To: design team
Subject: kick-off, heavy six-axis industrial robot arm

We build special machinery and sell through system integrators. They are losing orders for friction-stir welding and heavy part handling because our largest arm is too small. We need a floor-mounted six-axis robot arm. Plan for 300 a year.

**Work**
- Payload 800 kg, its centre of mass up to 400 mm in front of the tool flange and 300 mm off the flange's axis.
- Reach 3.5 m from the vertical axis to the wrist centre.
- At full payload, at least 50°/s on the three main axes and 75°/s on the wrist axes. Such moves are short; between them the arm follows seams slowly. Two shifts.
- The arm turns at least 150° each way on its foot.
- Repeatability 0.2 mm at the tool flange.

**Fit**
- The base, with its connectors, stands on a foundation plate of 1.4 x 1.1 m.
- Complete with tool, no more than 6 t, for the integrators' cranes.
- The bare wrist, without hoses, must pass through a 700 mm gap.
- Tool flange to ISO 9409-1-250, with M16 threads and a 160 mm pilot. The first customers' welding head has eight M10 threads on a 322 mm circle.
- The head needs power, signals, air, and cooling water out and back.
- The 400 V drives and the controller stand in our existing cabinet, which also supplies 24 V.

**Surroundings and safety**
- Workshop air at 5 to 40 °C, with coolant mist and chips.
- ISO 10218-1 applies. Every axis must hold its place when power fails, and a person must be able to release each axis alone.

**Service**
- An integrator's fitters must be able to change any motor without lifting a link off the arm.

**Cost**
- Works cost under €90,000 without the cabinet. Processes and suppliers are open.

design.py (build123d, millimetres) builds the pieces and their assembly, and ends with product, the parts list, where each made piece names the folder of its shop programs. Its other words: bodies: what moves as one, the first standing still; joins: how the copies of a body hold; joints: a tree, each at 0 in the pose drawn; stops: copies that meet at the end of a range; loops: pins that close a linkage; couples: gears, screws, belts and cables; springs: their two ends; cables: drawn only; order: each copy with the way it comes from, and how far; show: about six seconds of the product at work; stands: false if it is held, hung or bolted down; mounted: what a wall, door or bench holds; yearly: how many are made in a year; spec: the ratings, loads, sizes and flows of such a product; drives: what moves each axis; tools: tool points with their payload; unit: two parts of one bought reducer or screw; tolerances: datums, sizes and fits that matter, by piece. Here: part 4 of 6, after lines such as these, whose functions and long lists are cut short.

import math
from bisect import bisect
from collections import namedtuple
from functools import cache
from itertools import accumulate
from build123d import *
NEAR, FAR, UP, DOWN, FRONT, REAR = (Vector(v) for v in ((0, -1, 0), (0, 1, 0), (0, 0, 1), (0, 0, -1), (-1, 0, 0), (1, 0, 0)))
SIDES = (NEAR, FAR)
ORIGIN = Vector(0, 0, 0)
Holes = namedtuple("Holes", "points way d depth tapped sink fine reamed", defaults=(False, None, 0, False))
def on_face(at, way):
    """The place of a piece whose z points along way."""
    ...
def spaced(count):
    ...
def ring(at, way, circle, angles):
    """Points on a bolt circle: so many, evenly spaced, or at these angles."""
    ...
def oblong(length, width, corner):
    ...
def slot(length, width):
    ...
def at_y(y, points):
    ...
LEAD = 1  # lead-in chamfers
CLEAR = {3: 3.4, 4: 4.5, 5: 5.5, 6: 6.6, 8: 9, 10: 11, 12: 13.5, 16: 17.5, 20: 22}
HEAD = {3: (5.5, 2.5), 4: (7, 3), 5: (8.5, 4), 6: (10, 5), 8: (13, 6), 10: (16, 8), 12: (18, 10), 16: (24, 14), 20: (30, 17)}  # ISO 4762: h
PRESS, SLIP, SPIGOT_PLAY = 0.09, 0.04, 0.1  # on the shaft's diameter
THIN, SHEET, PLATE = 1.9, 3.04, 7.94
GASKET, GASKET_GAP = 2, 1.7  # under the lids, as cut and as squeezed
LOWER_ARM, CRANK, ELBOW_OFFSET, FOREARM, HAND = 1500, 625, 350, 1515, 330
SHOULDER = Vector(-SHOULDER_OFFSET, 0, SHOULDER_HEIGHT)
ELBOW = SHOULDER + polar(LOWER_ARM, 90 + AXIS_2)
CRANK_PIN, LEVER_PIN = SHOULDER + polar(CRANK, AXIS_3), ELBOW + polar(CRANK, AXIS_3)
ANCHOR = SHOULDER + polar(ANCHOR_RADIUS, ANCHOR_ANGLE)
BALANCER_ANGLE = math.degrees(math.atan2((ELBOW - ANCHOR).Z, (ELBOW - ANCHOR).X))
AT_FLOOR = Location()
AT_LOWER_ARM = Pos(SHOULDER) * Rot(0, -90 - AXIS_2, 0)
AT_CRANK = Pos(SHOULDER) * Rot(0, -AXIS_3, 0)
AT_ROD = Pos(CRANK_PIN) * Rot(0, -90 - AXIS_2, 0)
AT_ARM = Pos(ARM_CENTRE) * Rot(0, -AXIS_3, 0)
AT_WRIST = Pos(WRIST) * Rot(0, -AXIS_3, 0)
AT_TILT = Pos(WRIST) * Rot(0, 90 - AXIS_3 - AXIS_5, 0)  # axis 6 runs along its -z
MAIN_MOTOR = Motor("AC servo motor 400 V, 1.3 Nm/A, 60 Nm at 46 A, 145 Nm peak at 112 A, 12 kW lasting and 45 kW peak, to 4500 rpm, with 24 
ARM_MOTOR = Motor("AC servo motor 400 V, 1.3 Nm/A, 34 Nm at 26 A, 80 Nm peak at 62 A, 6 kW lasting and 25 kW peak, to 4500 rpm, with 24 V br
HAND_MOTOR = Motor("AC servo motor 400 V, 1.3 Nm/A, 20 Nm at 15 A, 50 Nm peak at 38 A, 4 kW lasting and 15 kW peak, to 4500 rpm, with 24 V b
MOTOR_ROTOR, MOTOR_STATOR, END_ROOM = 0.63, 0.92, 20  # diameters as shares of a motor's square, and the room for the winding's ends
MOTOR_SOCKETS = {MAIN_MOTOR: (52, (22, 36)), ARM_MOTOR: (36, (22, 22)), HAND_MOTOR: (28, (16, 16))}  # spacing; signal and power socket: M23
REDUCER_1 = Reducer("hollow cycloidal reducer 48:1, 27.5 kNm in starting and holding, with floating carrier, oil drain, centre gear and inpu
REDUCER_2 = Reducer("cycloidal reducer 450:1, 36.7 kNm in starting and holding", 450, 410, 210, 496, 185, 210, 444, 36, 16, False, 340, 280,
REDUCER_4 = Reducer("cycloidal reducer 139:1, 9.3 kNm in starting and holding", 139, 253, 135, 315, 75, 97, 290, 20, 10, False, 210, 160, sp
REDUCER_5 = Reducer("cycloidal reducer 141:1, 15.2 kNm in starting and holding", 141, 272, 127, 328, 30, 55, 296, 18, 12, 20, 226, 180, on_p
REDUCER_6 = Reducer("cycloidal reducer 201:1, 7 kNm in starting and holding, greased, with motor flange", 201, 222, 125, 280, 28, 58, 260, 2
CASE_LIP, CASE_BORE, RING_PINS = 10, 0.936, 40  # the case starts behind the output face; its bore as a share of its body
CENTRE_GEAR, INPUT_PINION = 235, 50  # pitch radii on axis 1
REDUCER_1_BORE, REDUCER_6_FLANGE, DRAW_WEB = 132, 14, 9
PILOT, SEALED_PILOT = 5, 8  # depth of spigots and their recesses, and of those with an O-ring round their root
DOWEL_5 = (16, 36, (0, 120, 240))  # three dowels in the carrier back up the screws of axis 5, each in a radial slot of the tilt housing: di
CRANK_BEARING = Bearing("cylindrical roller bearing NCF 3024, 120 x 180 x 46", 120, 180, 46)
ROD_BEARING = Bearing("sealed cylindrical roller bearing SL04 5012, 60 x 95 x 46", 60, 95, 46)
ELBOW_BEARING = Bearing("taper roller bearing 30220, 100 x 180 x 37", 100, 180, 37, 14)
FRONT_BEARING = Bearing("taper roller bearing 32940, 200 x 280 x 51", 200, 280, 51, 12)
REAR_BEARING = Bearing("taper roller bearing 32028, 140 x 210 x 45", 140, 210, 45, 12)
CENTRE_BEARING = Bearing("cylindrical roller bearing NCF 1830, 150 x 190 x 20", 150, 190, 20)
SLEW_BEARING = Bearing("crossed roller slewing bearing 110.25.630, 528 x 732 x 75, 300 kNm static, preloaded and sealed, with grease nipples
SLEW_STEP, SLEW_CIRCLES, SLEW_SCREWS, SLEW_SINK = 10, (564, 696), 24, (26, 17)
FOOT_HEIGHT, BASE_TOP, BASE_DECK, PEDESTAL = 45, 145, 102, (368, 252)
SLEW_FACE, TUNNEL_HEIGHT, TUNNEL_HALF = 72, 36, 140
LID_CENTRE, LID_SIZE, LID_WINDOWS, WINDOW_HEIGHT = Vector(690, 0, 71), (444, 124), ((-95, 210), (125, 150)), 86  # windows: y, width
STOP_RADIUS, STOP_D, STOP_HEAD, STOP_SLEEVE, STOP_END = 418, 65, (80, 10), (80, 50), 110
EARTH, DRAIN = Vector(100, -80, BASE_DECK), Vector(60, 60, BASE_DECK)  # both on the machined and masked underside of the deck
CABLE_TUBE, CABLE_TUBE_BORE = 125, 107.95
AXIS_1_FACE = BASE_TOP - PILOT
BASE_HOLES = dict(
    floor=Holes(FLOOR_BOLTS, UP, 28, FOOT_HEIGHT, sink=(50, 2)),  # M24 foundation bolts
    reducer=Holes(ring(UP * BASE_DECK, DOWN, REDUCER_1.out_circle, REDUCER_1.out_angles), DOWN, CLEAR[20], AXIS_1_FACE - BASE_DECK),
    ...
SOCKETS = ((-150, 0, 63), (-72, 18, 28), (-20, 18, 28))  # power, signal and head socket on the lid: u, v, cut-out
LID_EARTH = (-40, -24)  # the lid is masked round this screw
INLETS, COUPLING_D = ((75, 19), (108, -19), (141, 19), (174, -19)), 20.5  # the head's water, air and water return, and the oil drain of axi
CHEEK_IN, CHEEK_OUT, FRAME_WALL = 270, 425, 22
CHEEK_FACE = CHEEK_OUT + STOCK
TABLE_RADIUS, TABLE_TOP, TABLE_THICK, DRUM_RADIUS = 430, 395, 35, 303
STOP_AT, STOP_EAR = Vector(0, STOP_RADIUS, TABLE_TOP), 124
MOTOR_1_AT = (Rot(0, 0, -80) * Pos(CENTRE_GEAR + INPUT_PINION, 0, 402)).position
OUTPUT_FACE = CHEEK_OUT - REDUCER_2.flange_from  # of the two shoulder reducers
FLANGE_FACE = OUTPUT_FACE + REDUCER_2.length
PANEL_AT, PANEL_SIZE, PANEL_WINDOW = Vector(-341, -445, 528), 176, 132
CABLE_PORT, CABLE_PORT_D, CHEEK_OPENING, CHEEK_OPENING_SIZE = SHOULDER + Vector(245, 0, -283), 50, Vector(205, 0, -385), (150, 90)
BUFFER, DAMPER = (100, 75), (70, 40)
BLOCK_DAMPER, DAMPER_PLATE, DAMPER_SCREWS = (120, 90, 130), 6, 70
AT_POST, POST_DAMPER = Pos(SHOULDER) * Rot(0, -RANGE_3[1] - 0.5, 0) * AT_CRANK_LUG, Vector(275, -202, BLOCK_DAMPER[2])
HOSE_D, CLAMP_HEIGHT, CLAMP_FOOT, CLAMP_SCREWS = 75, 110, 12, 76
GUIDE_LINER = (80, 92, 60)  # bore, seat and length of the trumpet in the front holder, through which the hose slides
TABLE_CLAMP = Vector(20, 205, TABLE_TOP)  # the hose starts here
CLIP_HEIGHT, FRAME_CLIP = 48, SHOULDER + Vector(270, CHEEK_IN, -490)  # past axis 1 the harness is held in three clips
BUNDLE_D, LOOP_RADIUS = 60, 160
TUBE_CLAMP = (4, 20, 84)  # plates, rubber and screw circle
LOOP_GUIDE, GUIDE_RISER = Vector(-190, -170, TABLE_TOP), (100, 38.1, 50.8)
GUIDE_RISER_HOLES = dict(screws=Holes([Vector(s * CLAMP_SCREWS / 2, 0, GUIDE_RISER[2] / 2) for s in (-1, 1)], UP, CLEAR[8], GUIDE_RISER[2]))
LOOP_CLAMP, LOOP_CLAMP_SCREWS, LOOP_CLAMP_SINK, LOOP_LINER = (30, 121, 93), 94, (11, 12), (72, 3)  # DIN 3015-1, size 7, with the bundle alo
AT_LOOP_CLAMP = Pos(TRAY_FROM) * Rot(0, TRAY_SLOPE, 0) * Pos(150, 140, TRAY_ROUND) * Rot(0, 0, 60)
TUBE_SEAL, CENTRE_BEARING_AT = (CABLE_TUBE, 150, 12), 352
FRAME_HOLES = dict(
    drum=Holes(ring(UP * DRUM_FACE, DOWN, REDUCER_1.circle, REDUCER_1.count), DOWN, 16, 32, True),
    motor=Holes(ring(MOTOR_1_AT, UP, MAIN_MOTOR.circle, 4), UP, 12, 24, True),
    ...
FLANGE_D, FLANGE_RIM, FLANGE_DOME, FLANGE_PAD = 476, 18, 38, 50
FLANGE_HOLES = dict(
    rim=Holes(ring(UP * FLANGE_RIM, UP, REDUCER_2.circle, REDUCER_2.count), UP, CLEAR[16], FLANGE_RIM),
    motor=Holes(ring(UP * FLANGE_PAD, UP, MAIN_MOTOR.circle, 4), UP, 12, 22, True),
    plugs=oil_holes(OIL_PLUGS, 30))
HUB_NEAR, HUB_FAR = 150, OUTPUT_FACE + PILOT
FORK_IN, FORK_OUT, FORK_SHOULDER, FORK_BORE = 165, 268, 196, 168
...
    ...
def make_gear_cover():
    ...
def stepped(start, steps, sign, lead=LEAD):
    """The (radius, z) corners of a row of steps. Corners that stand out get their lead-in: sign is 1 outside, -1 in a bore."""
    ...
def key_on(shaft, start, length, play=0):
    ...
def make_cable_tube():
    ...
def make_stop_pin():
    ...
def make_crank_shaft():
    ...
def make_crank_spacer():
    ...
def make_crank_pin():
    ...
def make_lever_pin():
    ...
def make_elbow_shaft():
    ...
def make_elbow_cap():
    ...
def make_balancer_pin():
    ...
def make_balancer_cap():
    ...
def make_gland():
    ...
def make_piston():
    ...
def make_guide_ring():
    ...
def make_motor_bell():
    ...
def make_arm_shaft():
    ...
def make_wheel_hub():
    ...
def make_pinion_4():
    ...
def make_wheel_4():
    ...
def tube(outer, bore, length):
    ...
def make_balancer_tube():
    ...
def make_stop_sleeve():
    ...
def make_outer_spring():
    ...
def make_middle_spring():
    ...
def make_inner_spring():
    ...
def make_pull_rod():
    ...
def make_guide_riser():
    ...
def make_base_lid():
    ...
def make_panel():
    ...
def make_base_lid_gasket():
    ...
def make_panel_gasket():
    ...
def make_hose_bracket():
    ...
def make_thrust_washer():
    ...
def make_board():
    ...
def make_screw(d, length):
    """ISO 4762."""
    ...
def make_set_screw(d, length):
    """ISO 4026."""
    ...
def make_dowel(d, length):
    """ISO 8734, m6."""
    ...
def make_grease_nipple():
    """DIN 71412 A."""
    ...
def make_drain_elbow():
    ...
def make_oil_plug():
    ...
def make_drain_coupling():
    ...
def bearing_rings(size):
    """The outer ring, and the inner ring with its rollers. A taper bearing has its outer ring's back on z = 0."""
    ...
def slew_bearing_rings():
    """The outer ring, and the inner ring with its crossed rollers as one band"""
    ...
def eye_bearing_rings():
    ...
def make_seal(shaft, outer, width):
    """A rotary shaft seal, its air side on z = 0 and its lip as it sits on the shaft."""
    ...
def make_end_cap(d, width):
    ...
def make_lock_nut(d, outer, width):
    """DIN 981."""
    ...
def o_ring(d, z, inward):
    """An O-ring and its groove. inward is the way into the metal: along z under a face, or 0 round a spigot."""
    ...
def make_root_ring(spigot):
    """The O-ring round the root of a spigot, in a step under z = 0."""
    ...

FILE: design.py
@cache
def motor_parts(size):
    """A servo motor: its flange lies on z = 0 and its shaft points to +z. Its inside is"""
    a, length, journal = size.square, size.length, size.shaft + 7
    flange, wall, back = -0.1 * a, -0.62 * length, -0.88 * length
    groove, magnets, yoke = HEAD[size.screw][0] + 6, round(MOTOR_ROTOR * a) / 2, round(MOTOR_STATOR * a) / 2
    gap, rear, front = magnets + 1, wall + END_ROOM, flange - END_ROOM
    cord, cord_groove = o_ring(size.pilot + 9, 0, -1)
    with BuildPart() as housing:
        with BuildSketch():
            Rectangle(a, a)
            Circle(size.circle / 2 + 1.1 * size.screw, mode=Mode.INTERSECT)
        extrude(amount=back)
        with BuildSketch(Plane.XY.offset(flange)):
            with PolarLocations(size.circle / 2 + groove, 4, 45):
                RectangleRounded(3 * groove, 3 * groove, groove / 2)
        extrude(amount=back, mode=Mode.SUBTRACT)
        with Locations((0, 0, back / 2)), PolarLocations(a / 2, 4), Locations((0, -0.22 * a), (0, 0.22 * a)):
            Box(5, 6, 0.6 * length, mode=Mode.SUBTRACT)
        add([on_face(side * (a / 2 - 1.5) + UP * (flange - 4), side) * tube(22, 16, 2) for side in SIDES], mode=Mode.SUBTRACT)  # round the plugs of the leak test ports
        add(peg(ORIGIN, UP, size.pilot - SPIGOT_PLAY, 4))
        add(cord_groove, mode=Mode.SUBTRACT)
        add([peg(UP * flange, DOWN, 2 * yoke, flange - wall), peg(UP * (wall - 16), DOWN, 0.84 * a, length), peg(UP * 5, DOWN, journal + 1, length),
             *[peg(UP * z, UP, 2 * journal, 13) for z in (flange, wall - 13)]], mode=Mode.SUBTRACT)
        drill(dict(screws=Holes(ring(ORIGIN, UP, size.circle, 4), UP, CLEAR[size.screw], -flange)))
    with BuildPart() as cover:
        with BuildSketch(Plane.XY.offset(back)) as octagon:
            RegularPolygon(a / 2, 8, major_radius=False, rotation=22.5)
            fillet(octagon.vertices(), 0.38 * a)
        extrude(amount=-length - back)
        fillet(cover.faces().sort_by(Axis.Z)[0].edges(), 0.04 * a)
        add(peg(UP * back, DOWN, 0.84 * a, length + back - 5), mode=Mode.SUBTRACT)
        add([peg(p, UP, 9, 4) for p in ring(DOWN * length, UP, 0.88 * a, 8)], mode=Mode.SUBTRACT)
        add([peg(at, -way, d, 14 if size == HAND_MOTOR else 27) for (at, way), d in zip(motor_sockets(size), MOTOR_SOCKETS[size][1])])
        if size == HAND_MOTOR:
            add(slab(oblong(52, 20, 4), Vector(0, 42, -length), DOWN, 26))
    with BuildPart() as rotor:
        add(spun([(0, 12 - length), (journal / 2, 12 - length), (journal / 2, rear), (magnets, rear), (magnets, front), (journal / 2, front), (journal / 2, 8),
                  (size.shaft / 2, 8), (size.shaft / 2, size.shaft_length - LEAD), (size.shaft / 2 - LEAD, size.shaft_length), (0, size.shaft_length)]))
        add(key_on(size.shaft, 14, size.shaft_length - 18))
        add(peg(UP * size.shaft_length, DOWN, 8, 26), mode=Mode.SUBTRACT)
    stator = spun([(gap + 5, wall + 6), (yoke - 8, wall + 6), (yoke - 8, rear), (yoke, rear), (yoke, front), (yoke - 8, front), (yoke - 8, flange - 6), (gap + 5, flange - 6),
                   (gap + 5, front), (gap, front), (gap, rear), (gap + 5, rear)])
    brake, resolver = (spun([(journal / 2 + 0.5, low), (r, low), (r, high), (journal / 2 + 0.5, high)]) for r, low, high in ((0.38 * a, back + 12, wall - 16), (0.24 * a, back - 10, back + 12)))
    return dict(housing=housing.part, cover=cover.part, stator=stator, rotor=rotor.part, brake=brake, resolver=resolver, bearing=tube(2 * journal, journal + SLIP, 13)) | {"O-ring": cord}


def motor_sockets(size, angled=False):
    """The mouths of the signal and the power socket, and the way that they face; angled ones face along the motor."""
    spots = [s * MOTOR_SOCKETS[size][0] / 2 for s in (-1, 1)]
    if size == HAND_MOTOR:
        return [(Vector(x, 22, -size.length - 14), NEAR) for x in spots]
    return [(Vector(size.square / 2 + 10 + 20 * angled, y, 34 * angled - 0.94 * size.length), UP if angled else REAR) for y in spots]


def make_angle_sockets():
    """Turns the sockets of motor 1 downward, where its plugs have room beside the cheek."""
    (first, _), (second, _) = motor_sockets(MAIN_MOTOR)
    with BuildPart() as sockets:
        add(slab(oblong(96, 40, 8), (first + second) / 2, REAR, 40, edge=6))
        add([peg(at, -way, d, 24) for (at, way), d in zip(motor_sockets(MAIN_MOTOR, True), MOTOR_SOCKETS[MAIN_MOTOR][1])])
    return sockets.part


@cache
def reducer_parts(size):
    """A two-stage cycloidal reducer: its output face lies on z = 0 and its input is at +z. Its discs stand clear of the ring pins and its spur gears are plain"""
    length, bore, hollow = size.length, round(size.body * CASE_BORE), size == REDUCER_1
    front, back, rear = 0.32 * length, 0.62 * length, 0.78 * length
    pin, crank, centre = 0.012 * size.body, 0.05 * size.carrier, REDUCER_1_BORE if hollow else 2 * size.sun + 1
    cords, grooves = zip(*[o_ring(d, z, {0: 1, size.flange_from: 1, size.flange_to: -1}.get(z, 0)) for d, z in size.rings])
    with BuildPart() as case:
        add(spun([(bore / 2, CASE_LIP), ((size.body - SPIGOT_PLAY) / 2, CASE_LIP), ((size.body - SPIGOT_PLAY) / 2, length), (bore / 2, length)]))
        add(Pos(0, 0, size.flange_from) * tube(size.flange, bore, size.flange_to - size.flange_from))
        add([peg(p, UP, 2 * pin, back - front) for p in ring(UP * front, UP, bore, RING_PINS)])
        add([peg(p, DOWN, size.screw if size.tapped else CLEAR[size.screw], size.tapped or size.flange_to - size.flange_from) for p in ring(UP * size.flange_to, UP, size.circle, size.count)], mode=Mode.SUBTRACT)
        core_out(grooves)
        if hollow:
            add(Pos(0, 0, length) * tube(size.body - 2, 2 * CENTRE_GEAR - 20, 7))
        if size == REDUCER_6:
            add(Pos(0, 0, length) * tube(size.body - 2, HAND_MOTOR.pilot, REDUCER_6_FLANGE))
            add([peg(p, UP, HAND_MOTOR.screw, REDUCER_6_FLANGE) for p in ring(UP * length, UP, HAND_MOTOR.circle, 4)], mode=Mode.SUBTRACT)
    with BuildSketch() as posts:
        Circle(0.48 * size.carrier)
        Circle(0.24 * size.carrier, mode=Mode.SUBTRACT)
        with PolarLocations(0, 3):
            Polygon((0, 0), (size.carrier, -0.58 * size.carrier), (size.carrier, 0.58 * size.carrier), align=None, mode=Mode.SUBTRACT)
        fillet(posts.vertices(), 8)
    with BuildPart() as carrier:
        add([peg(ORIGIN, UP, size.carrier - SLIP, front), peg(UP * back, UP, size.carrier - SLIP, rear - back)])
        extrude(Pos(0, 0, front) * posts.sketch, back - front)
        add([peg(ORIGIN, UP, centre, length), *[peg(p, UP, 2 * crank, length) for p in ring(UP * (front - 12), UP, 2 * size.crank, (0, 120, 240))]], mode=Mode.SUBTRACT)
        add([peg(p, UP, CLEAR[size.out_screw], length) if size.through else peg(p, UP, size.out_screw, 2.2 * size.out_screw) for p in ring(ORIGIN, UP, size.out_circle, size.out_angles)], mode=Mode.SUBTRACT)
        core_out(grooves)
        if hollow:
            add(peg(UP * 25, REAR, 8, size.carrier / 2), mode=Mode.SUBTRACT)
        if size == REDUCER_5:
            add([peg(p, UP, DOWEL_5[0], DOWEL_5[1] / 2 + 2) for p in ring(ORIGIN, UP, size.out_circle, DOWEL_5[2])], mode=Mode.SUBTRACT)
    with BuildPart() as disc:
        with BuildSketch():
            Circle(bore / 2 - pin - 0.5)
            with PolarLocations(bore / 2 - 0.7 * pin, RING_PINS - 1):
                Circle(1.6 * pin, mode=Mode.SUBTRACT)
            add(offset(posts.sketch, 2, mode=Mode.PRIVATE), mode=Mode.SUBTRACT)
            Circle(centre / 2 + 2, mode=Mode.SUBTRACT)
            with PolarLocations(size.crank, 3):
                Circle(1.6 * crank, mode=Mode.SUBTRACT)
        extrude(amount=0.13 * length)
    gear = 60 if hollow else size.crank - size.sun - 0.5
    crankshaft = spun([(0, front - 12), (crank, front - 12), (crank, front + 1), (1.6 * crank, front + 1), (1.6 * crank, back - 1), (crank, back - 1), (crank, 0.83 * length), (gear, 0.83 * length), (gear, 0.93 * length), (0, 0.93 * length)])
    with BuildPart() as sun:
        if hollow:
            seat, journal = CENTRE_BEARING_AT - AXIS_1_FACE, CENTRE_BEARING.bore / 2 + 0.01
            add(spun([(centre / 2, rear + 0.1), (size.sun, rear + 0.1), (size.sun, length + 14), (CENTRE_GEAR - 25, length + 14), (CENTRE_GEAR - 25, length + 8), (CENTRE_GEAR - 0.3, length + 8), (CENTRE_GEAR - 0.3, length + 36),
                      (CENTRE_GEAR - 25, length + 36), (CENTRE_GEAR - 25, length + 28), (80, length + 28), (80, seat), (journal, seat), (journal, seat + 18), (centre / 2, seat + 18)]))
        elif size == REDUCER_5:
            seat = GEAR_5_FACE - STUB_FROM
            add([peg(UP * (back - 8.1), UP, centre + 3.5, 8), peg(UP * (rear + 0.1), UP, centre + 6, 5), peg(UP * (back - 1), UP, centre - 0.1, rear - back + 2), peg(UP * back, UP, 2 * size.sun, seat - back),
                 peg(UP * seat, UP, ARM_MOTOR.shaft, WHEEL_5.width - 1), key_on(ARM_MOTOR.shaft, seat + 2, WHEEL_5.width - 6)])
            add(peg(UP * (seat + WHEEL_5.width - 1), DOWN, 8, 26), mode=Mode.SUBTRACT)
        else:
            motor, face = {REDUCER_2: (MAIN_MOTOR, length + FLANGE_PAD), REDUCER_4: (ARM_MOTOR, GEAR_FACE - MOTOR_4_FACE), REDUCER_6: (HAND_MOTOR, length + REDUCER_6_FLANGE)}[size]
            add(Pos(0, 0, face) * Rot(180, 0, 0) * sleeve_on(motor, 2 * size.sun, face - back + 2))
    with BuildPart() as bearing:
        add(tube(bore, size.carrier, 0.14 * length))
    return dict(case=case.part, carrier=carrier.part, disc=disc.part, crankshaft=crankshaft, input=sun.part, bearing=bearing.part, seal=make_seal(size.carrier, bore, 10)) | dict(zip(("front O-ring", "rear O-ring", "inner O-ring"), cords))


def sleeve_on(motor, outer, reach):
    """A gear that is keyed on a motor's shaft and drawn against its shoulder by a screw, in the motor's frame."""
    seat = motor.shaft_length + DRAW_WEB
    with BuildPart() as sleeve:
        add([peg(UP * 8, UP, outer, reach - 8), peg(UP * 8, UP, 30, seat - 8)])
        add([peg(ORIGIN, UP, CLEAR[8], seat), peg(UP * seat, UP, 15, reach)], mode=Mode.SUBTRACT)
        add([peg(UP * 8, UP, motor.shaft, motor.shaft_length - 7), key_on(motor.shaft, 8, motor.shaft_length - 7, 0.05)], mode=Mode.SUBTRACT)
    return sleeve.part


def make_input_pinion():
    top = MOTOR_1_AT.Z - AXIS_1_FACE - REDUCER_1.length - 36
    with BuildPart() as pinion:
        add([sleeve_on(MAIN_MOTOR, 62, top + 28), Pos(0, 0, top) * tube(2 * INPUT_PINION - 0.6, 60, 28)])
    return pinion.part


def hose_holder(bore, rib=None):
    """A split holder on a foot: the foot lies on z = 0 and the hose runs along x."""
    with BuildPart() as clamp:
        with BuildSketch(Plane.YZ):
            with Locations((0, CLAMP_HEIGHT)):
                Circle(56)
                RectangleRounded(140, 30, 5)
            Rectangle(36, CLAMP_HEIGHT, align=(Align.CENTER, Align.MIN))
            with Locations((0, CLAMP_HEIGHT)):
                Circle(bore / 2, mode=Mode.SUBTRACT)
        extrude(amount=22, both=True)
        if rib:
            add(on_face((-rib[1] / 2, 0, CLAMP_HEIGHT), REAR) * tube(bore, *rib))
        with Locations(on_face(UP * CLAMP_HEIGHT, REAR)), Locations(Rot(0, 0, 0), Rot(0, 0, 180)), PolarLocations(56, 4, 36, 144), Locations((0, 0, -10), (0, 0, 10)):
            Box(14, 24, 14, mode=Mode.SUBTRACT)  # pockets between the ribs
        with Locations(UP * CLAMP_HEIGHT):
            Box(50, 150, 1.5, mode=Mode.SUBTRACT)  # the slit, which two screws bridge
        add([peg(Vector(0, y, CLAMP_HEIGHT + 21), DOWN, d, length) for y in (-60, 60) for d, length in ((10, 6), (6, 30))])
        add(slab(oblong(100, 36, 6), ORIGIN, UP, CLAMP_FOOT))
        with GridLocations(CLAMP_SCREWS, 0, 2, 1):
            Hole(CLEAR[8] / 2)
    return clamp.part


def make_guide_liner():
    bore, seat, length = GUIDE_LINER
    with BuildPart() as liner:
        with BuildSketch(Plane.XZ) as profile:
            Polygon((bore / 2, 0), *stepped(0, ((seat + 12, 8), (seat, length - 8), (seat + 12, length)), 1, 0), (bore / 2, length), align=None)
            fillet(profile.vertices().group_by(Axis.X)[0], 10)
        revolve(axis=Axis.Z)
    return liner.part


def make_coupling():
    """A bulkhead hose coupling, its collar on z = 0."""
    with BuildPart() as coupling:
        add([spun([(5, -45), (13, -45), (13, -6), (10, -6), (10, SHEET + 14), (9, SHEET + 14), (9, 48), (5, 48)]), make_nut(18, 30, 12)])
    return coupling.part


def panel_part(d, head, high, deep):
    """A socket or button that a nut holds in a panel, whose outer face is z = 0."""
    r = d / 2
    return spun([(0, -deep), (r - 1.5, -deep), (r - 1.5, -SHEET - 10), (r, -SHEET - 10), (r, 0), (head / 2, 0), (head / 2, 2), (r, 2), (r, high), (r - 2, high), (r - 2, high / 2), (0, high / 2)])


def make_nut(d, across, high=3):
    with BuildPart() as nut:
        with BuildSketch():
            RegularPolygon(across / 2, 6, major_radius=False)
            Circle(d / 2, mode=Mode.SUBTRACT)
        extrude(amount=-high)
    return nut.part


def make_standoff(d, across, length, stud=0):
    with BuildPart() as post:
        with BuildSketch():
            RegularPolygon(across / 2, 6, major_radius=False)
        extrude(amount=length)
        add(peg(UP * length, DOWN, d, 14), mode=Mode.SUBTRACT)
        add(peg(ORIGIN, DOWN, d, stud)) if stud else add(peg(ORIGIN, UP, d, 14), mode=Mode.SUBTRACT)
    return post.part


def make_buffer(d, height):
    r = d / 2
    return spun([(0, -26), (8, -26), (8, 0), (r, 0), (r, 6), (r - 2, height - 4), (r - 6, height), (0, height)])


def make_block_damper():
    """Polyurethane on a steel plate, with a well over each screw."""
    length, width, height = BLOCK_DAMPER
    with BuildPart() as block:
        add(slab(oblong(length, width, 8), ORIGIN, UP, height, edge=4))
        drill(dict(screws=Holes(ring(UP * height, UP, DAMPER_SCREWS, (0, 180)), UP, CLEAR[8], height, sink=(15, height - DAMPER_PLATE))))
    return block.part


def make_grommet(hole, wall):
    r = hole / 2
    return spun([(r - 6, -wall), (r, -wall), (r, 0), (r + 5, 0), (r + 3, 4), (r - 6, 4)])


def make_tube_grommet():
    """The bundle slides round its mouth as axis 1 turns."""
    with BuildPart() as bush:
        add(make_grommet(CABLE_TUBE_BORE, 12))
        fillet(bush.edges().group_by(Axis.Z)[-1].sort_by(SortBy.RADIUS)[0], 8)
    return bush.part


def make_tube_clamp():
    """A split rubber ring between two plates. Six screws swell it against the tube and the bundle."""
    plate, rubber, circle = TUBE_CLAMP
    with BuildPart() as clamp:
        add([tube(CABLE_TUBE_BORE - 2, BUNDLE_D + 4, rubber + 2 * plate), Pos(0, 0, plate) * tube(CABLE_TUBE_BORE, BUNDLE_D, rubber)])
        add([Pos(p) * make_screw(6, rubber) for p in ring(UP * (rubber + 2 * plate), UP, circle, 6)])
    return clamp.part


def make_loop_clamp():
    """Two halves, drawn shut round a rubber liner; the foot lies on z = 0."""
    _, _, height = LOOP_CLAMP
    with BuildPart() as clamp:
        Box(*LOOP_CLAMP, align=(Align.CENTER, Align.CENTER, Align.MIN))
        fillet(clamp.edges().filter_by(Axis.Z), 8)
        with Locations(on_face(UP * height / 2, REAR)):
            Hole(LOOP_LINER[0] / 2)
        drill(dict(screws=Holes([UP * height + side * LOOP_CLAMP_SCREWS / 2 for side in SIDES], UP, CLEAR[6], height, sink=LOOP_CLAMP_SINK)))
    return [split(clamp.part, Plane.XY.offset(height / 2), keep) for keep in (Keep.BOTTOM, Keep.TOP)]


def make_loop_clamp_liner():
    """A lip at each end holds it in the clamp."""
    seat, lip = LOOP_LINER
    half = [(seat / 2, LOOP_CLAMP[0] / 2), (seat / 2 + lip, LOOP_CLAMP[0] / 2), (seat / 2 + lip, LOOP_CLAMP[0] / 2 + lip), (BUNDLE_D / 2, LOOP_CLAMP[0] / 2 + lip)]
    return spun([*half, *[(r, -z) for r, z in half[::-1]]])


def make_cable_entry(outline, wall):
    """A rubber insert whose membrane closes round the cables that are pushed through it."""
    with BuildPart() as entry:
        add([slab(outline, ORIGIN, DOWN, wall), slab(outline, ORIGIN, UP, 4, edge=2, inset=-5)])
        add(slab(outline, UP * 3, DOWN, wall + 3, inset=5), mode=Mode.SUBTRACT)
    return entry.part

def make_port_liner(size):
    with BuildPart() as liner:
        add(slab(slot(*size), UP * 6, DOWN, 44))
        add(slab(slot(*size), UP * 6, DOWN, 44, inset=4), mode=Mode.SUBTRACT)
    return liner.part


def make_harness_clip():
    """A rubber-lined clip on a stud; the harness runs along x."""
    with BuildPart() as clip:
        add([peg(DOWN * 11, UP, 8, 14), peg(UP * 3, UP, 13, CLIP_HEIGHT - 27), on_face((-10, 0, CLIP_HEIGHT), REAR) * tube(52, 44, 20)])
    return clip.part


def make_earth_lug():
    with BuildPart() as lug:
        add([slab(((0, 0, 8), (14, 0, 4)), ORIGIN, UP, 1.5), peg(Vector(12, 0, 4.5), REAR, 8, 12)])
        Hole(4.2)
    return lug.part


def make_arm_plug():
    with BuildPart() as plug:
        add([slab(slot(*ARM_PLUG_SIZE), ORIGIN, DOWN, 12), slab(slot(*ARM_PLUG_SIZE), ORIGIN, UP, 3, edge=2, inset=-4)])
    return plug.part


def make_rail_plug():
    _, width, height = RAIL_SIZE
    with BuildPart() as plug:
        add([slab(oblong(width - 2 * RAIL_WALL, height - 2 * RAIL_WALL, 2), ORIGIN, DOWN, 8), slab(oblong(width, height, 6), ORIGIN, UP, 16, edge=5)])
    return plug.part


def make_battery():
    with BuildPart() as battery:
        add(slab(oblong(52, 20, 4), ORIGIN, UP, 16, edge=3))
    return battery.part


def make_head_mount():
    with BuildPart() as mount:
        add(spun(HEAD_MOUNT))
        add([peg(p, DOWN, 22, 16) for p in ring(UP * HEAD_MOUNT[6][1], UP, 332, 12)])
        add([slab(oblong(56, 60, 5), Vector(130, 0, -450), UP, 42, edge=3), peg(Vector(142, -30, -430), NEAR, 20, 12)])  # the force sensor's socket
        add([peg(p, DOWN, 10, 24) for p in ring(UP * HEAD_TOP, UP, ADAPTER_CIRCLE, 8)], mode=Mode.SUBTRACT)
    return mount.part


# ================================================================ where the pieces sit
def heads(place, holes, lift=0):
    """The places of the screws in these holes, lift above the face that they enter."""
    return [place * on_face(point + holes.way * lift, holes.way) for point in holes.points]


def along_balancer(pivot):
    return [Pos(pivot + side * BALANCER_Y) * Rot(0, -BALANCER_ANGLE, 0) for side in SIDES]


FLIP = Rot(180, 0, 0)
AT_FLANGES = [on_face(SHOULDER + side * FLANGE_FACE, side) for side in (FAR, NEAR)]  # axes 2 and 3
AT_BELL = AT_ARM * on_face(DRIVE_4 + REAR * BELL_FACE, FRONT)
AT_MOTOR_PLATE = AT_WRIST * on_face(MOTOR_5_AT + NEAR * GEAR_ROOM_FLOOR, NEAR)
AT_AXIS_4, AT_AXIS_6 = AT_ARM * on_face(ORIGIN, REAR), AT_TILT * FLIP
AT_MOTOR = {1: Pos(MOTOR_1_AT) * Rot(0, 0, 180) * FLIP, 2: AT_FLANGES[0] * Pos(0, 0, FLANGE_PAD) * FLIP, 3: AT_FLANGES[1] * Pos(0, 0, FLANGE_PAD) * FLIP,
            4: AT_ARM * on_face(DRIVE_4 + REAR * MOTOR_4_FACE, REAR) * Rot(0, 0, -90), 5: AT_MOTOR_PLATE * Pos(0, 0, -SEALED_PILOT), 6: AT_TILT * on_face(UP * MOTOR_6_FACE, DOWN)}
AT_REDUCER = {1: Pos(0, 0, AXIS_1_FACE), 2: on_face(SHOULDER + FAR * OUTPUT_FACE, FAR), 3: on_face(SHOULDER + NEAR * OUTPUT_FACE, NEAR),
              4: AT_ARM * on_face(DRIVE_4 + REAR * GEAR_FACE, FRONT), 5: AT_WRIST * on_face(NEAR * STUB_FROM, NEAR), 6: AT_TILT * Pos(0, 0, AXIS_6_FACE)}
AT_CARRIER = {**AT_REDUCER, 2: AT_LOWER_ARM * on_face(FAR * OUTPUT_FACE, FAR), 3: AT_CRANK * on_face(NEAR * OUTPUT_FACE, NEAR), 4: AT_REDUCER[4] * Rot(0, 0, 180 / PINION_4.teeth),
              5: AT_TILT * on_face(NEAR * STUB_FROM, NEAR)}
MOTORS = {"Main motor": (MAIN_MOTOR, (1, 2, 3)), "Arm motor": (ARM_MOTOR, (4, 5)), "Hand motor": (HAND_MOTOR, (6,))}
REDUCERS = {"Reducer 1": (REDUCER_1, (1,)), "Shoulder reducer": (REDUCER_2, (2, 3)), "Reducer 4": (REDUCER_4, (4,)), "Reducer 5": (REDUCER_5, (5,)), "Reducer 6": (REDUCER_6, (6,))}
DIRECT = (1, 2, 3, 4, 6)  # the axes whose motors carry their reducers' input gears
AT_CRANK_SHAFT = AT_CRANK * on_face(ORIGIN, FAR)
AT_ELBOW_SHAFTS = [AT_ARM * on_face(ELBOW_AT, side) for side in SIDES]
AT_ANCHORS = [on_face(ANCHOR, side) for side in SIDES]
AT_CAPS = [*AT_ANCHORS, *AT_ELBOW_SHAFTS, *[at * Pos(0, 0, CHEEK_IN + CAP_FACE) * FLIP for at in AT_ANCHORS]]
AT_ROD_EYES = [on_face(pin, side) for pin in (CRANK_PIN, LEVER_PIN) for side in SIDES]
AT_EYES, AT_CANS = along_balancer(ANCHOR), along_balancer(ELBOW)
UPWARD = on_face(ORIGIN, REAR)  # turns a balancer's round pieces along it
AT_PISTONS = [at * UPWARD * Pos(0, 0, SPRING_TO) for at in AT_EYES]
AT_GLANDS = [at * UPWARD * Pos(0, 0, CAN_TOP - CAN_LENGTH) for at in AT_CANS]
AT_PINION_4 = AT_CARRIER[4] * FLIP
AT_WHEEL_4 = AT_AXIS_4 * Pos(0, 0, GEAR_FACE)
AT_GEARS_5 = [AT_WRIST * on_face(centre + NEAR * GEAR_5_FACE, NEAR) for centre in (MOTOR_5_AT, IDLER_AT, ORIGIN)]
AT_GEAR_WASHERS = [at * Pos(0, 0, gear.width) for at, gear in zip(AT_GEARS_5, (PINION_5, IDLER_5, WHEEL_5))]
AT_STUB = AT_TILT * on_face(ORIGIN, FAR)
GREASED = [*[(at, TURNED["elbow_cap"].holes) for at in AT_ELBOW_SHAFTS], (AT_STUB, TURNED["tilt_stub"].holes)]
AT_COVERS = [AT_WRIST * on_face(side * (WRIST_FACE + gap), side) for side, gap in zip(SIDES, (0, GASKET_GAP))]
AT_GEAR_COVER = AT_AXIS_4 * Pos(0, 0, HOUSING_REAR)
AT_IDLER = AT_GEARS_5[1] * Rot(0, 0, 180 / IDLER_5.teeth)
AT_DRAINS, AT_FILLERS = zip(*[sorted(heads(flange, FLANGE_HOLES["plugs"], -1), key=lambda at: at.position.Z) for flange in AT_FLANGES])
AT_PLUGS = [*AT_FILLERS, *[at for place, holes in ((AT_COVERS[0], COVER_HOLES), (AT_GEAR_COVER, GEAR_COVER_HOLES)) for at in heads(place, holes["plugs"], -1)],
            *heads(AT_FLOOR, FRAME_HOLES["oil"]), *heads(AT_BELL, TURNED["motor_bell"].holes["plugs"])]
AT_BUFFERS = heads(AT_FLOOR, FRAME_HOLES["buffers"]) + heads(AT_FLOOR, FRAME_HOLES["back"])
AT_DAMPERS = heads(AT_LOWER_ARM, LOWER_ARM_HOLES["damper"])
AT_BLOCK_DAMPERS = [AT_POST * Pos(POST_DAMPER) * FLIP, AT_LOWER_ARM * AT_FOLDED * Pos(FOLDED_DAMPER) * FLIP]
AT_LID = on_face(LID_CENTRE + REAR * GASKET_GAP, REAR)
AT_EARTHS = [on_face(EARTH, DOWN) * Rot(0, 0, -90), AT_LID * Pos(*LID_EARTH) * Rot(0, 0, 180) * FLIP]
AT_HATCH = AT_ARM * on_face(NEAR * (HATCH_FACE + GASKET_GAP), NEAR)
AT_TILT_LID = AT_TILT * Pos(0, 0, TILT_TOP + GASKET_GAP)
AT_HARNESS_CLIPS = heads(AT_FLOOR, FRAME_HOLES["harness"]) + heads(AT_ARM, HOUSING_HOLES["harness"]) + heads(AT_ARM, TUBE_HOLES["harness"])
AT_COUPLINGS = [*[AT_ARM * on_face((COUPLING_X, COUPLING_Y, z), REAR) for z in COUPLINGS], *[AT_LID * Pos(u, v, SHEET) * FLIP for u, v in INLETS]]
AT_SOCKETS = [AT_LID * Pos(u, v) for u, v, _ in SOCKETS]
AT_PANEL = on_face(PANEL_AT + NEAR * GASKET_GAP, NEAR)
AT_BOARDS = [AT_PANEL * FLIP * Pos(0, 0, BOARD_GAP + k * (BOARD_GAP + BOARD_THICK)) for k in (0, 1)]
AT_MAST_PLATE = AT_ARM * on_face(NEAR * PAD_HALF, NEAR)
AT_SIDE_PLATE = AT_ARM * on_face(FAR * (PAD_HALF + PLATE), NEAR)
AT_HOSE_BRACKET = on_face(FAR * (CHEEK_FACE + PLATE), NEAR)
AT_GUIDE_BLOCK, AT_CARRIAGE, AT_END_BLOCK = (AT_ARM * AT_GUIDE * Pos(x, 0, 0) for x in (*RAIL_CLAMPS, GUIDE_TO + END_BLOCK[0] / 2))
AT_GUIDE_RODS = [AT_ARM * AT_GUIDE * on_face(side * GUIDE_ROD_Y, REAR) for side in SIDES]
AT_CLAMPS = [AT_GUIDE_BLOCK * Pos(0, 0, GUIDE_BLOCK[2] / 2), AT_CARRIAGE * Pos(0, 0, CARRIAGE[2] / 2), AT_MAST_PLATE * Pos(*END_CLAMP, PLATE),
             *[at * Rot(0, 0, 90) for at in (AT_SIDE_PLATE * Pos(*SIDE_CLAMP) * FLIP, AT_HOSE_BRACKET * Pos(*FRAME_CLAMP) * FLIP, Pos(TABLE_CLAMP))]]
AT_RISER = Pos(LOOP_GUIDE + UP * GUIDE_RISER[2] / 2)
AT_HOSE_GUIDES = [AT_CLAMPS[0], AT_RISER * Pos(0, 0, GUIDE_RISER[2] / 2)]
AT_LOOP_END = AT_LOOP_CLAMP * Pos(0, 0, LOOP_CLAMP[2] / 2)
AT_RING_BRACKET = AT_TILT * Pos(0, 0, -HAND) * Rot(0, 0, HOSE_RING_ANGLE)
AT_RING_POSTS = [AT_RING_BRACKET * Pos(HOSE_RING_RADIUS, s * HOSE_RING_SCREWS / 2, PLATE) for s in (-1, 1)]
AT_RING_HALVES = [AT_RING_BRACKET * Pos(HOSE_RING_RADIUS, 0, PLATE + HOSE_POST) * Rot(0, 0, a) for a in (180, 0)]

# Socket cap screws, grade 12.9 at the drives: thread, length, places. Screws and lock nuts are set with sealing thread locker, and the two
# gear covers with flange sealant; neither is drawn
SCREWS = {
    "Base screw": (20, 70, heads(AT_FLOOR, BASE_HOLES["reducer"])),
    "Earth screw": (8, 12, heads(AT_FLOOR, BASE_HOLES["earth"], 1.5)),
    "Lid earth screw": (8, 16, [AT_LID * Pos(*LID_EARTH, SHEET)]),
    "Lid screw": (6, 16, heads(AT_FLOOR, BASE_HOLES["lid"], GASKET_GAP + SHEET)),
    "Pedestal screw": (16, 50, heads(AT_FLOOR, BASE_HOLES["slew"], -BASE_HOLES["slew"].sink[1])),
    "Skirt screw": (16, 80, heads(AT_FLOOR, FRAME_HOLES["slew"], SLEW_BEARING.width - SLEW_STEP - SLEW_SINK[1])),
    "Draw screw": (8, 30, [AT_MOTOR[axis] * Pos(0, 0, size.shaft_length + DRAW_WEB) for size, axes in MOTORS.values() for axis in axes if axis in DIRECT]),
    "Drum screw": (16, 60, heads(AT_FLOOR, FRAME_HOLES["drum"], REDUCER_1.flange_to - REDUCER_1.flange_from)),
    "Main motor screw": (12, 40, [at for place, holes in ((AT_FLOOR, FRAME_HOLES), *[(flange, FLANGE_HOLES) for flange in AT_FLANGES]) for at in heads(place, holes["motor"], MAIN_MOTOR.square / 10)]),
    "Shoulder screw": (16, 70, [at for flange in AT_FLANGES for at in heads(flange, FLANGE_HOLES["rim"])]),
    "Damper screw": (8, 20, heads(AT_FLOOR, FRAME_HOLES["damper"], DAMPER_PLATE) + heads(AT_LOWER_ARM, LOWER_ARM_HOLES["block"], DAMPER_PLATE)),
    "Panel screw": (6, 16, heads(AT_FLOOR, FRAME_HOLES["panel"], GASKET_GAP + SHEET)),
    "Board screw": (4, 10, [place * Pos(u, v, z) for place, z in ((AT_PANEL, SHEET), (AT_BOARDS[1], BOARD_THICK)) for u, v in BOARD_POSTS]),
    "Bracket screw": (8, 20, heads(AT_FLOOR, FRAME_HOLES["bracket"], PLATE)),
    "Riser screw": (8, 80, heads(AT_RISER, GUIDE_RISER_HOLES["screws"], CLAMP_FOOT)),
    "Loop clamp screw": (6, 90, heads(AT_FLOOR, FRAME_HOLES["loop"], LOOP_CLAMP[2] - LOOP_CLAMP_SINK[1])),
    "Arm drive screw": (20, 200, heads(AT_LOWER_ARM, LOWER_ARM_HOLES["reducer"], 0.78 * REDUCER_2.length)),
    "Crank drive screw": (20, 200, heads(AT_CRANK, CRANK_HOLES["reducer"], 0.78 * REDUCER_2.length)),
    "Weight screw": (20, 110, heads(AT_CRANK, CRANK_HOLES["weight"], WEIGHT_GRIP)),
    "Pin screw": (8, 20, heads(AT_CRANK, CRANK_HOLES["pin"], PIN_HEAD_THICK) + heads(AT_ARM, HOUSING_HOLES["pin"], PIN_HEAD_THICK)),
    "Elbow screw": (12, 45, [at for shaft in AT_ELBOW_SHAFTS for at in heads(shaft, TURNED["elbow_shaft"].holes["flange"], -13)]),
    "Vent screw": (8, 12, [at for place, holes in GREASED for at in heads(place, holes["vent"])]),
    "Cap screw": (12, 30, [at * Pos(0, 0, CAP_FACE + 2) for at in AT_CAPS]),
    "Piston screw": (20, 55, [at * Pos(0, 0, PISTON_WEB) for at in AT_PISTONS]),
    "Bell screw": (10, 55, heads(Pos(SEAT_4 - DRIVE_4) * AT_BELL, TURNED["motor_bell"].holes["rim"])),
    "Motor 4 screw": (10, 30, heads(AT_BELL, TURNED["motor_bell"].holes["motor"], ARM_MOTOR.square / 10)),
    "Pinion screw": (12, 90, heads(AT_PINION_4, TURNED["pinion_4"].holes["screws"])),
    "Shaft screw": (12, 55, heads(AT_ARM, TUBE_HOLES["shaft"], SHAFT_4_FLANGE)),
    "Wheel screw": (16, 130, heads(AT_WHEEL_4, TURNED["wheel_4"].holes["screws"])),
    "Gear cover screw": (8, 80, heads(AT_ARM, HOUSING_HOLES["cover"], GEAR_COVER_GRIP)),
    "Level screw": (8, 10, heads(AT_GEAR_COVER, GEAR_COVER_HOLES["level"])),
    "Wrist screw": (12, 45, heads(AT_ARM, TUBE_HOLES["wrist"])),
    "Hatch screw": (6, 16, heads(AT_ARM, TUBE_HOLES["hatch"], GASKET_GAP + SHEET)),
    "Reducer 5 screw": (12, 55, heads(AT_WRIST, WRIST_HOLES["reducer"], -WRIST_HOLES["reducer"].sink[1])),
    "Tilt drive screw": (16, 120, heads(AT_TILT, TILT_HOLES["drive"], 0.78 * REDUCER_5.length)),
    "Blanking screw": (8, 12, [at for name, holes in WRIST_HOLES.items() if name.startswith("clamp") for at in heads(AT_WRIST, holes)]),
    "Idler screw": (8, 12, heads(AT_IDLER, TURNED["idler_5"].holes["washers"], IDLER_WASHER[2])),
    "Motor plate screw": (10, 35, heads(AT_WRIST, WRIST_HOLES["motor"], MOTOR_PLATE_THICK)),
    "Motor 5 screw": (10, 35, [AT_MOTOR[5] * on_face(p, DOWN) for p in ring(DOWN * ARM_MOTOR.square / 10, DOWN, ARM_MOTOR.circle, 4)]),
    "Gear screw": (8, 25, [at * Pos(0, 0, 4) for at in AT_GEAR_WASHERS]),
    "Stub screw": (12, 140, heads(AT_STUB, TURNED["tilt_stub"].holes["screws"], -STUB_SINK[1])),
    "Cover screw": (8, 25, heads(AT_WRIST, WRIST_HOLES["near"], COVER_GRIP) + heads(AT_WRIST, WRIST_HOLES["far"], GASKET_GAP + COVER_GRIP)),
    "Reducer 6 screw": (10, 45, heads(AT_TILT, TILT_HOLES["reducer"], REDUCER_6.flange_to - REDUCER_6.flange_from)),
    "Motor 6 screw": (8, 25, [AT_MOTOR[6] * on_face(p, DOWN) for p in ring(DOWN * HAND_MOTOR.square / 10, DOWN, HAND_MOTOR.circle, 4)]),
    "Tilt lid screw": (6, 12, heads(AT_TILT, TILT_HOLES["lid"], GASKET_GAP + THIN)),
    "Flange screw": (12, 40, heads(AT_AXIS_6, TURNED["tool_flange"].holes["carrier"], -13)),
    "Adapter screw": (16, 35, heads(AT_AXIS_6, TURNED["adapter"].holes["flange"], -19)),
    "Head screw": (10, 55, [AT_TILT * Rot(0, 0, a) * Pos(ADAPTER_CIRCLE / 2, 0, PLATE * (abs(a - HOSE_RING_ANGLE) < 30) - HAND) for a in spaced(8)]),
    "Rail screw": (8, 20, [at for k in (0, 1) for at in heads(AT_ARM * AT_RAIL, RAIL_HOLES[f"side {k}"], PLATE)]),
    "Foot screw": (10, 25, [at for k in (0, 1) for at in heads(AT_ARM, HOUSING_HOLES[f"bracket {k}"], PLATE)]),

    "Block screw": (8, 55, heads(AT_GUIDE_BLOCK, GUIDE_BLOCK_HOLES["screws"], CLAMP_FOOT)),
    "End screw": (6, 40, heads(AT_END_BLOCK, END_BLOCK_HOLES["screws"])),
    "Stop screw": (8, 12, heads(AT_ARM * AT_RAIL, RAIL_HOLES["stop"])),
    "Clamp screw": (8, 20, [at * Pos(s * CLAMP_SCREWS / 2, 0, CLAMP_FOOT) for at in AT_CLAMPS[1:] for s in (-1, 1)]),
    "Angle screw": (6, 10, heads(AT_MAST_PLATE, FLATS["mast_plate"].tapped["bracket"], SHEET)),
    "Post screw": (6, 16, [at * Pos(0, 0, -PLATE) * FLIP for at in AT_RING_POSTS]),
    "Ring clamp screw": (6, 25, [at * on_face(RING_POCKET.end, FAR) for at in AT_RING_HALVES]),
    "Ring screw": (6, 55, [at * Pos(0, 0, HOSE_POST + RING_HEIGHT) for at in AT_RING_POSTS])}


def screws(name):
    d, length, places = SCREWS[name]
    return [at * make_screw(d, length) for at in places]


def each(places, piece, z=0):
    return [at * Pos(0, 0, z) * piece for at in places]


def motor(name, part):
    size, axes = MOTORS[name]
    spots = (-0.1 * size.square, -0.62 * size.length - 13) if part == "bearing" else (0,)
    return [AT_MOTOR[axis] * Pos(0, 0, z) * motor_parts(size)[part] for axis in axes for z in spots]


def reducer(name, part):
    size, axes = REDUCERS[name]
    spots = dict(disc=[Pos(0, 0, f * size.length) for f in (0.33, 0.48)], crankshaft=[Pos(p) for p in ring(ORIGIN, UP, 2 * size.crank, (0, 120, 240))],
                 bearing=[Pos(0, 0, f * size.length) for f in (0.18, 0.62)], seal=[Pos(0, 0, CASE_LIP)]).get(part, [Pos()])
    frames = AT_CARRIER if part in ("carrier", "disc", "crankshaft") else AT_REDUCER
    keyway = Rot(0, 0, 90 * (part == "input" and size == REDUCER_4))
    return [frames[axis] * keyway * spot * reducer_parts(size)[part] for axis in axes for spot in spots]


if __name__ == "__main__":
    eye_shell, eye_ball = eye_bearing_rings()
    assembly = Compound(children=[
        AT_FLOOR * make_base(),  # Base-1
        AT_FLOOR * make_cable_tube(),  # Cable tube-1
        Pos(STOP_AT) * make_stop_pin(),  # Stop pin-1
        Pos(0, STOP_RADIUS, STOP_END) * tube(STOP_SLEEVE[0], STOP_D - 2, STOP_SLEEVE[1]),  # Stop buffer-1
        Pos(0, 0, SLEW_FACE) * slew_bearing_rings()[0],  # Slewing bearing outer-1
        Pos(0, 0, SLEW_FACE) * slew_bearing_rings()[1],  # Slewing bearing inner-1
        on_face(DRAIN, DOWN) * make_drain_elbow(),  # Drain elbow-1
        AT_LID * make_base_lid(),  # Base lid-1
        AT_LID * Pos(0, 0, -GASKET_GAP) * make_base_lid_gasket(),  # Base lid gasket-1
        AT_SOCKETS[0] * Pos(0, 0, SHEET) * panel_part(SOCKETS[0][2], 78, 30, 24),  # Power socket-1
        AT_SOCKETS[1] * Pos(0, 0, SHEET) * panel_part(SOCKETS[1][2], 36, 22, 20),  # Signal socket-1
        AT_SOCKETS[2] * Pos(0, 0, SHEET) * panel_part(SOCKETS[2][2], 38, 28, 20),  # Head socket-1
        AT_SOCKETS[0] * make_nut(SOCKETS[0][2], 70),  # Power nut-1
        *each(AT_SOCKETS[1:], make_nut(SOCKETS[1][2], 32)),  # Signal nut
        *each(AT_EARTHS, make_earth_lug()),  # Earth lug
        AT_EARTHS[1] * Pos(0, 0, 1.5) * make_nut(8, 13, -6.8),  # Earth nut-1
        Pos(0, 0, TURNED["cable_tube"].outside[-1][1]) * make_tube_grommet(),  # Tube grommet-1
        Pos(0, 0, BASE_DECK) * make_tube_clamp(),  # Tube clamp-1
        AT_RISER * make_guide_riser(),  # Guide riser-1
        AT_LOOP_CLAMP * make_loop_clamp()[0],  # Loop clamp foot-1
        AT_LOOP_CLAMP * make_loop_clamp()[1],  # Loop clamp cap-1
        AT_LOOP_END * on_face(ORIGIN, REAR) * make_loop_clamp_liner(),  # Loop clamp liner-1
        *each(AT_HARNESS_CLIPS, make_harness_clip()),  # Harness clip
        AT_LOWER_ARM * Pos(ARM_PORT) * make_port_liner(ARM_PORT_SIZE),  # Port liner-1
        *each([on_face(SHOULDER + CHEEK_OPENING + side * CHEEK_IN, -side) for side in SIDES], make_cable_entry(slot(*CHEEK_OPENING_SIZE), FRAME_WALL)),  # Cheek liner
        AT_FLOOR * make_frame(),  # Frame-1
        Pos(0, 0, CENTRE_BEARING_AT) * bearing_rings(CENTRE_BEARING)[0],  # Centre bearing outer-1
        Pos(0, 0, CENTRE_BEARING_AT) * bearing_rings(CENTRE_BEARING)[1],  # Centre bearing inner-1
        on_face(UP * TABLE_TOP, DOWN) * make_seal(*TUBE_SEAL),  # Tube seal-1
        *each(AT_FLANGES, make_motor_flange()),  # Motor flange
        *each([*AT_PLUGS, *AT_DRAINS], tube(20, 16.2, 1.5)),  # Plug washer
        *each(AT_PLUGS, make_oil_plug(), 1.5),  # Oil plug
        *each(AT_DRAINS, make_drain_coupling(), 1.5),  # Drain coupling
        *each(AT_ANCHORS, make_balancer_pin()),  # Balancer pin
        *each(AT_BUFFERS, make_buffer(*BUFFER)),  # Buffer
        *each(AT_DAMPERS, make_buffer(*DAMPER)),  # Damper
        *each(AT_BLOCK_DAMPERS, make_block_damper()),  # Block damper
        *each([on_face(CABLE_PORT + side * CHEEK_FACE, side) for side in SIDES], make_cable_entry(CABLE_PORT_D, FRAME_WALL)),  # Grommet
        AT_PANEL * make_panel(),  # Panel-1
        AT_PANEL * Pos(0, 0, -GASKET_GAP) * make_panel_gasket(),  # Panel gasket-1
        *each([AT_PANEL * Pos(u, v) for u, v in BUTTONS], panel_part(12, 17, 4, 20), SHEET),  # Brake button
        AT_PANEL * Pos(*SERVICE_SOCKET, SHEET) * panel_part(16, 21, 12, 16),  # Service socket-1
        *each([AT_PANEL * Pos(u, v) for u, v in BUTTONS], make_nut(12, 14)),  # Button nut
        AT_PANEL * Pos(*SERVICE_SOCKET) * make_nut(16, 19),  # Service nut-1
        AT_PANEL * Pos(0, 48) * FLIP * make_battery(),  # Battery-1
        *each([AT_BOARDS[0] * Pos(u, v) for u, v in BOARD_POSTS], make_standoff(4, 7, BOARD_GAP), -BOARD_GAP),  # Board post
        *each([AT_BOARDS[1] * Pos(u, v) for u, v in BOARD_POSTS], make_standoff(4, 7, BOARD_GAP, 8), -BOARD_GAP),  # Board stud
        AT_BOARDS[0] * make_board(),  # Brake board-1
        AT_BOARDS[1] * make_board(),  # Measurement board-1
        AT_HOSE_BRACKET * make_hose_bracket(),  # Hose bracket-1
        AT_LOWER_ARM * make_lower_arm(),  # Lower arm-1
        AT_LOWER_ARM * on_face(at_y(-ARM_PLUG_FACE, [ARM_PLUG])[0], NEAR) * make_arm_plug(),  # Arm plug-1
        AT_CRANK_SHAFT * Pos(0, 0, 1 - HUB_NEAR) * make_seal(*CRANK_SEAL),  # Crank seal-1
        AT_CARRIER[5] * Pos(0, 0, 8) * make_end_cap(2 * REDUCER_5.sun + 1, 7),  # Carrier cap-1
        AT_CRANK * make_crank(),  # Crank-1
        AT_CRANK_SHAFT * make_crank_shaft(),  # Crank shaft-1
        AT_CRANK_SHAFT * make_crank_spacer(),  # Crank spacer-1
        *[AT_CRANK_SHAFT * Pos(0, 0, z) * bearing_rings(CRANK_BEARING)[0] for z in CRANK_BEARINGS],  # Crank bearing outer
        *[AT_CRANK_SHAFT * Pos(0, 0, z) * bearing_rings(CRANK_BEARING)[1] for z in CRANK_BEARINGS],  # Crank bearing inner
        AT_CRANK_SHAFT * Pos(0, 0, CRANK_NUT_FROM) * make_lock_nut(*CRANK_NUT),  # Crank nut-1
        AT_CRANK * make_counterweight(),  # Counterweight-1
        AT_ROD * make_parallel_rod(),  # Parallel rod-1
        AT_CRANK * on_face(REAR * CRANK, FAR) * make_crank_pin(),  # Crank pin-1
        AT_ARM * on_face(LEVER_AT, FAR) * make_lever_pin(),  # Lever pin-1
        *each(AT_ROD_EYES, bearing_rings(ROD_BEARING)[0]),  # Rod bearing outer
        *each(AT_ROD_EYES, bearing_rings(ROD_BEARING)[1]),  # Rod bearing inner
        *each(AT_ROD_EYES, make_thrust_washer(), ROD_BEARING.width),  # Thrust washer
        *each(AT_EYES, make_balancer_eye()),  # Balancer eye
        *each([at * UPWARD for at in AT_EYES], peg(ORIGIN, DOWN, 20, 70), PULL_ROD_FROM + 38),  # Eye stud
        *each([at * UPWARD for at in AT_EYES], make_pull_rod(), PULL_ROD_FROM),  # Pull rod
        *each(AT_PISTONS, make_piston()),  # Piston
        *each(AT_PISTONS, make_stop_sleeve(), -SPRING_BOSS - SLEEVE_LENGTH),  # Stop sleeve
        *each([at * UPWARD for at in AT_EYES], make_outer_spring(), SPRING_FROM),  # Outer spring
        *each([at * UPWARD for at in AT_EYES], make_middle_spring(), SPRING_FROM + SPRING_SEATS["middle"]),  # Middle spring
        *each([at * UPWARD for at in AT_EYES], make_inner_spring(), SPRING_FROM + SPRING_SEATS["inner"]),  # Inner spring
        *each(AT_PISTONS, make_guide_ring()),  # Guide ring
        *each(AT_CANS, make_balancer_head()),  # Balancer head
        *each([at for can in AT_CANS for at in heads(can, BALANCER_HEAD_HOLES["jack"], -4)], make_set_screw(12, 12)),  # Jack plug
        *each(AT_GLANDS, make_balancer_tube()),  # Balancer tube
        *each(AT_GLANDS, make_gland()),  # Gland
        *each(AT_GLANDS, tube(BUSH_D, PULL_ROD_D + 0.1, 40), 1 - GLAND),  # Rod bush
        *each(AT_ANCHORS + AT_ELBOW_SHAFTS, eye_shell, BALANCER_Y),  # Eye bearing outer
        *each(AT_ANCHORS + AT_ELBOW_SHAFTS, eye_ball, BALANCER_Y),  # Eye bearing inner
        *each(AT_CAPS, make_balancer_cap()),  # Balancer cap
        AT_ARM * make_arm_housing(),  # Arm housing-1
        *each(AT_ELBOW_SHAFTS, make_elbow_shaft()),  # Elbow shaft
        *each(AT_ELBOW_SHAFTS, bearing_rings(ELBOW_BEARING)[0], FORK_SHOULDER),  # Elbow bearing outer
        *each(AT_ELBOW_SHAFTS, bearing_rings(ELBOW_BEARING)[1], FORK_SHOULDER),  # Elbow bearing inner
        *each(AT_ELBOW_SHAFTS, make_lock_nut(ELBOW_BEARING.bore, 130, NUT_WIDTH), NUT_FROM),  # Lock nut
        *each(AT_ELBOW_SHAFTS, make_seal(ELBOW_FLANGE, FORK_BORE, 6), FORK_IN + 3),  # Elbow inner seal
        *each([at * Pos(0, 0, FORK_OUT - 2) * FLIP for at in AT_ELBOW_SHAFTS], make_seal(*ELBOW_SEAL)),  # Elbow outer seal
        *each(AT_ELBOW_SHAFTS, make_elbow_cap()),  # Elbow cap
        *each([at for place, holes in GREASED for at in heads(place, holes["grease"])], make_grease_nipple()),  # Grease nipple
        AT_BELL * make_motor_bell(),  # Motor bell-1
        AT_ARM * on_face(MESH_SCREW + NEAR * 20, NEAR) * make_set_screw(10, 20),  # Mesh screw-1
        *each(heads(AT_ARM, HOUSING_HOLES["dowels"]), tube(*DOWEL_BUSH), -DOWEL_BUSH[2] / 2),  # Dowel bush
        AT_PINION_4 * make_pinion_4(),  # Pinion 4-1
        AT_WHEEL_4 * make_wheel_4(),  # Wheel 4-1
        AT_AXIS_4 * make_wheel_hub(),  # Wheel hub-1
        AT_AXIS_4 * Pos(0, 0, SHAFT_4_END) * tube(170, REAR_BEARING.bore + 0.1, SHIM),  # Shim-1
        *each(heads(AT_AXIS_4, TURNED["arm_shaft"].holes["pins"]), make_dowel(WHEEL_PIN_D, WHEEL_PIN_LENGTH), -WHEEL_PIN_GRIP),  # Wheel pin
        AT_AXIS_4 * Pos(0, 0, SHAFT_4_END) * make_root_ring(HUB_SEAL[0]),  # Hub O-ring-1
        AT_AXIS_4 * Pos(0, 0, TUBE_END) * make_root_ring(SHAFT_4_PILOT),  # Shaft O-ring-1
        AT_AXIS_4 * make_arm_shaft(),  # Arm shaft-1
        AT_AXIS_4 * Pos(0, 0, FRONT_CUP) * FLIP * bearing_rings(FRONT_BEARING)[0],  # Front bearing outer-1
        AT_AXIS_4 * Pos(0, 0, FRONT_CUP) * FLIP * bearing_rings(FRONT_BEARING)[1],  # Front bearing inner-1
        AT_AXIS_4 * Pos(0, 0, REAR_CUP) * bearing_rings(REAR_BEARING)[0],  # Rear bearing outer-1
        AT_AXIS_4 * Pos(0, 0, REAR_CUP) * bearing_rings(REAR_BEARING)[1],  # Rear bearing inner-1
        AT_AXIS_4 * Pos(0, 0, HOUSING_FRONT - 2) * make_seal(*ARM_SEAL),  # Arm seal-1
        AT_GEAR_COVER * make_gear_cover(),  # Gear cover-1
        AT_AXIS_4 * Pos(0, 0, HOUSING_REAR + GEAR_COVER_DEPTH - 6) * FLIP * make_seal(*HUB_SEAL),  # Hub seal-1
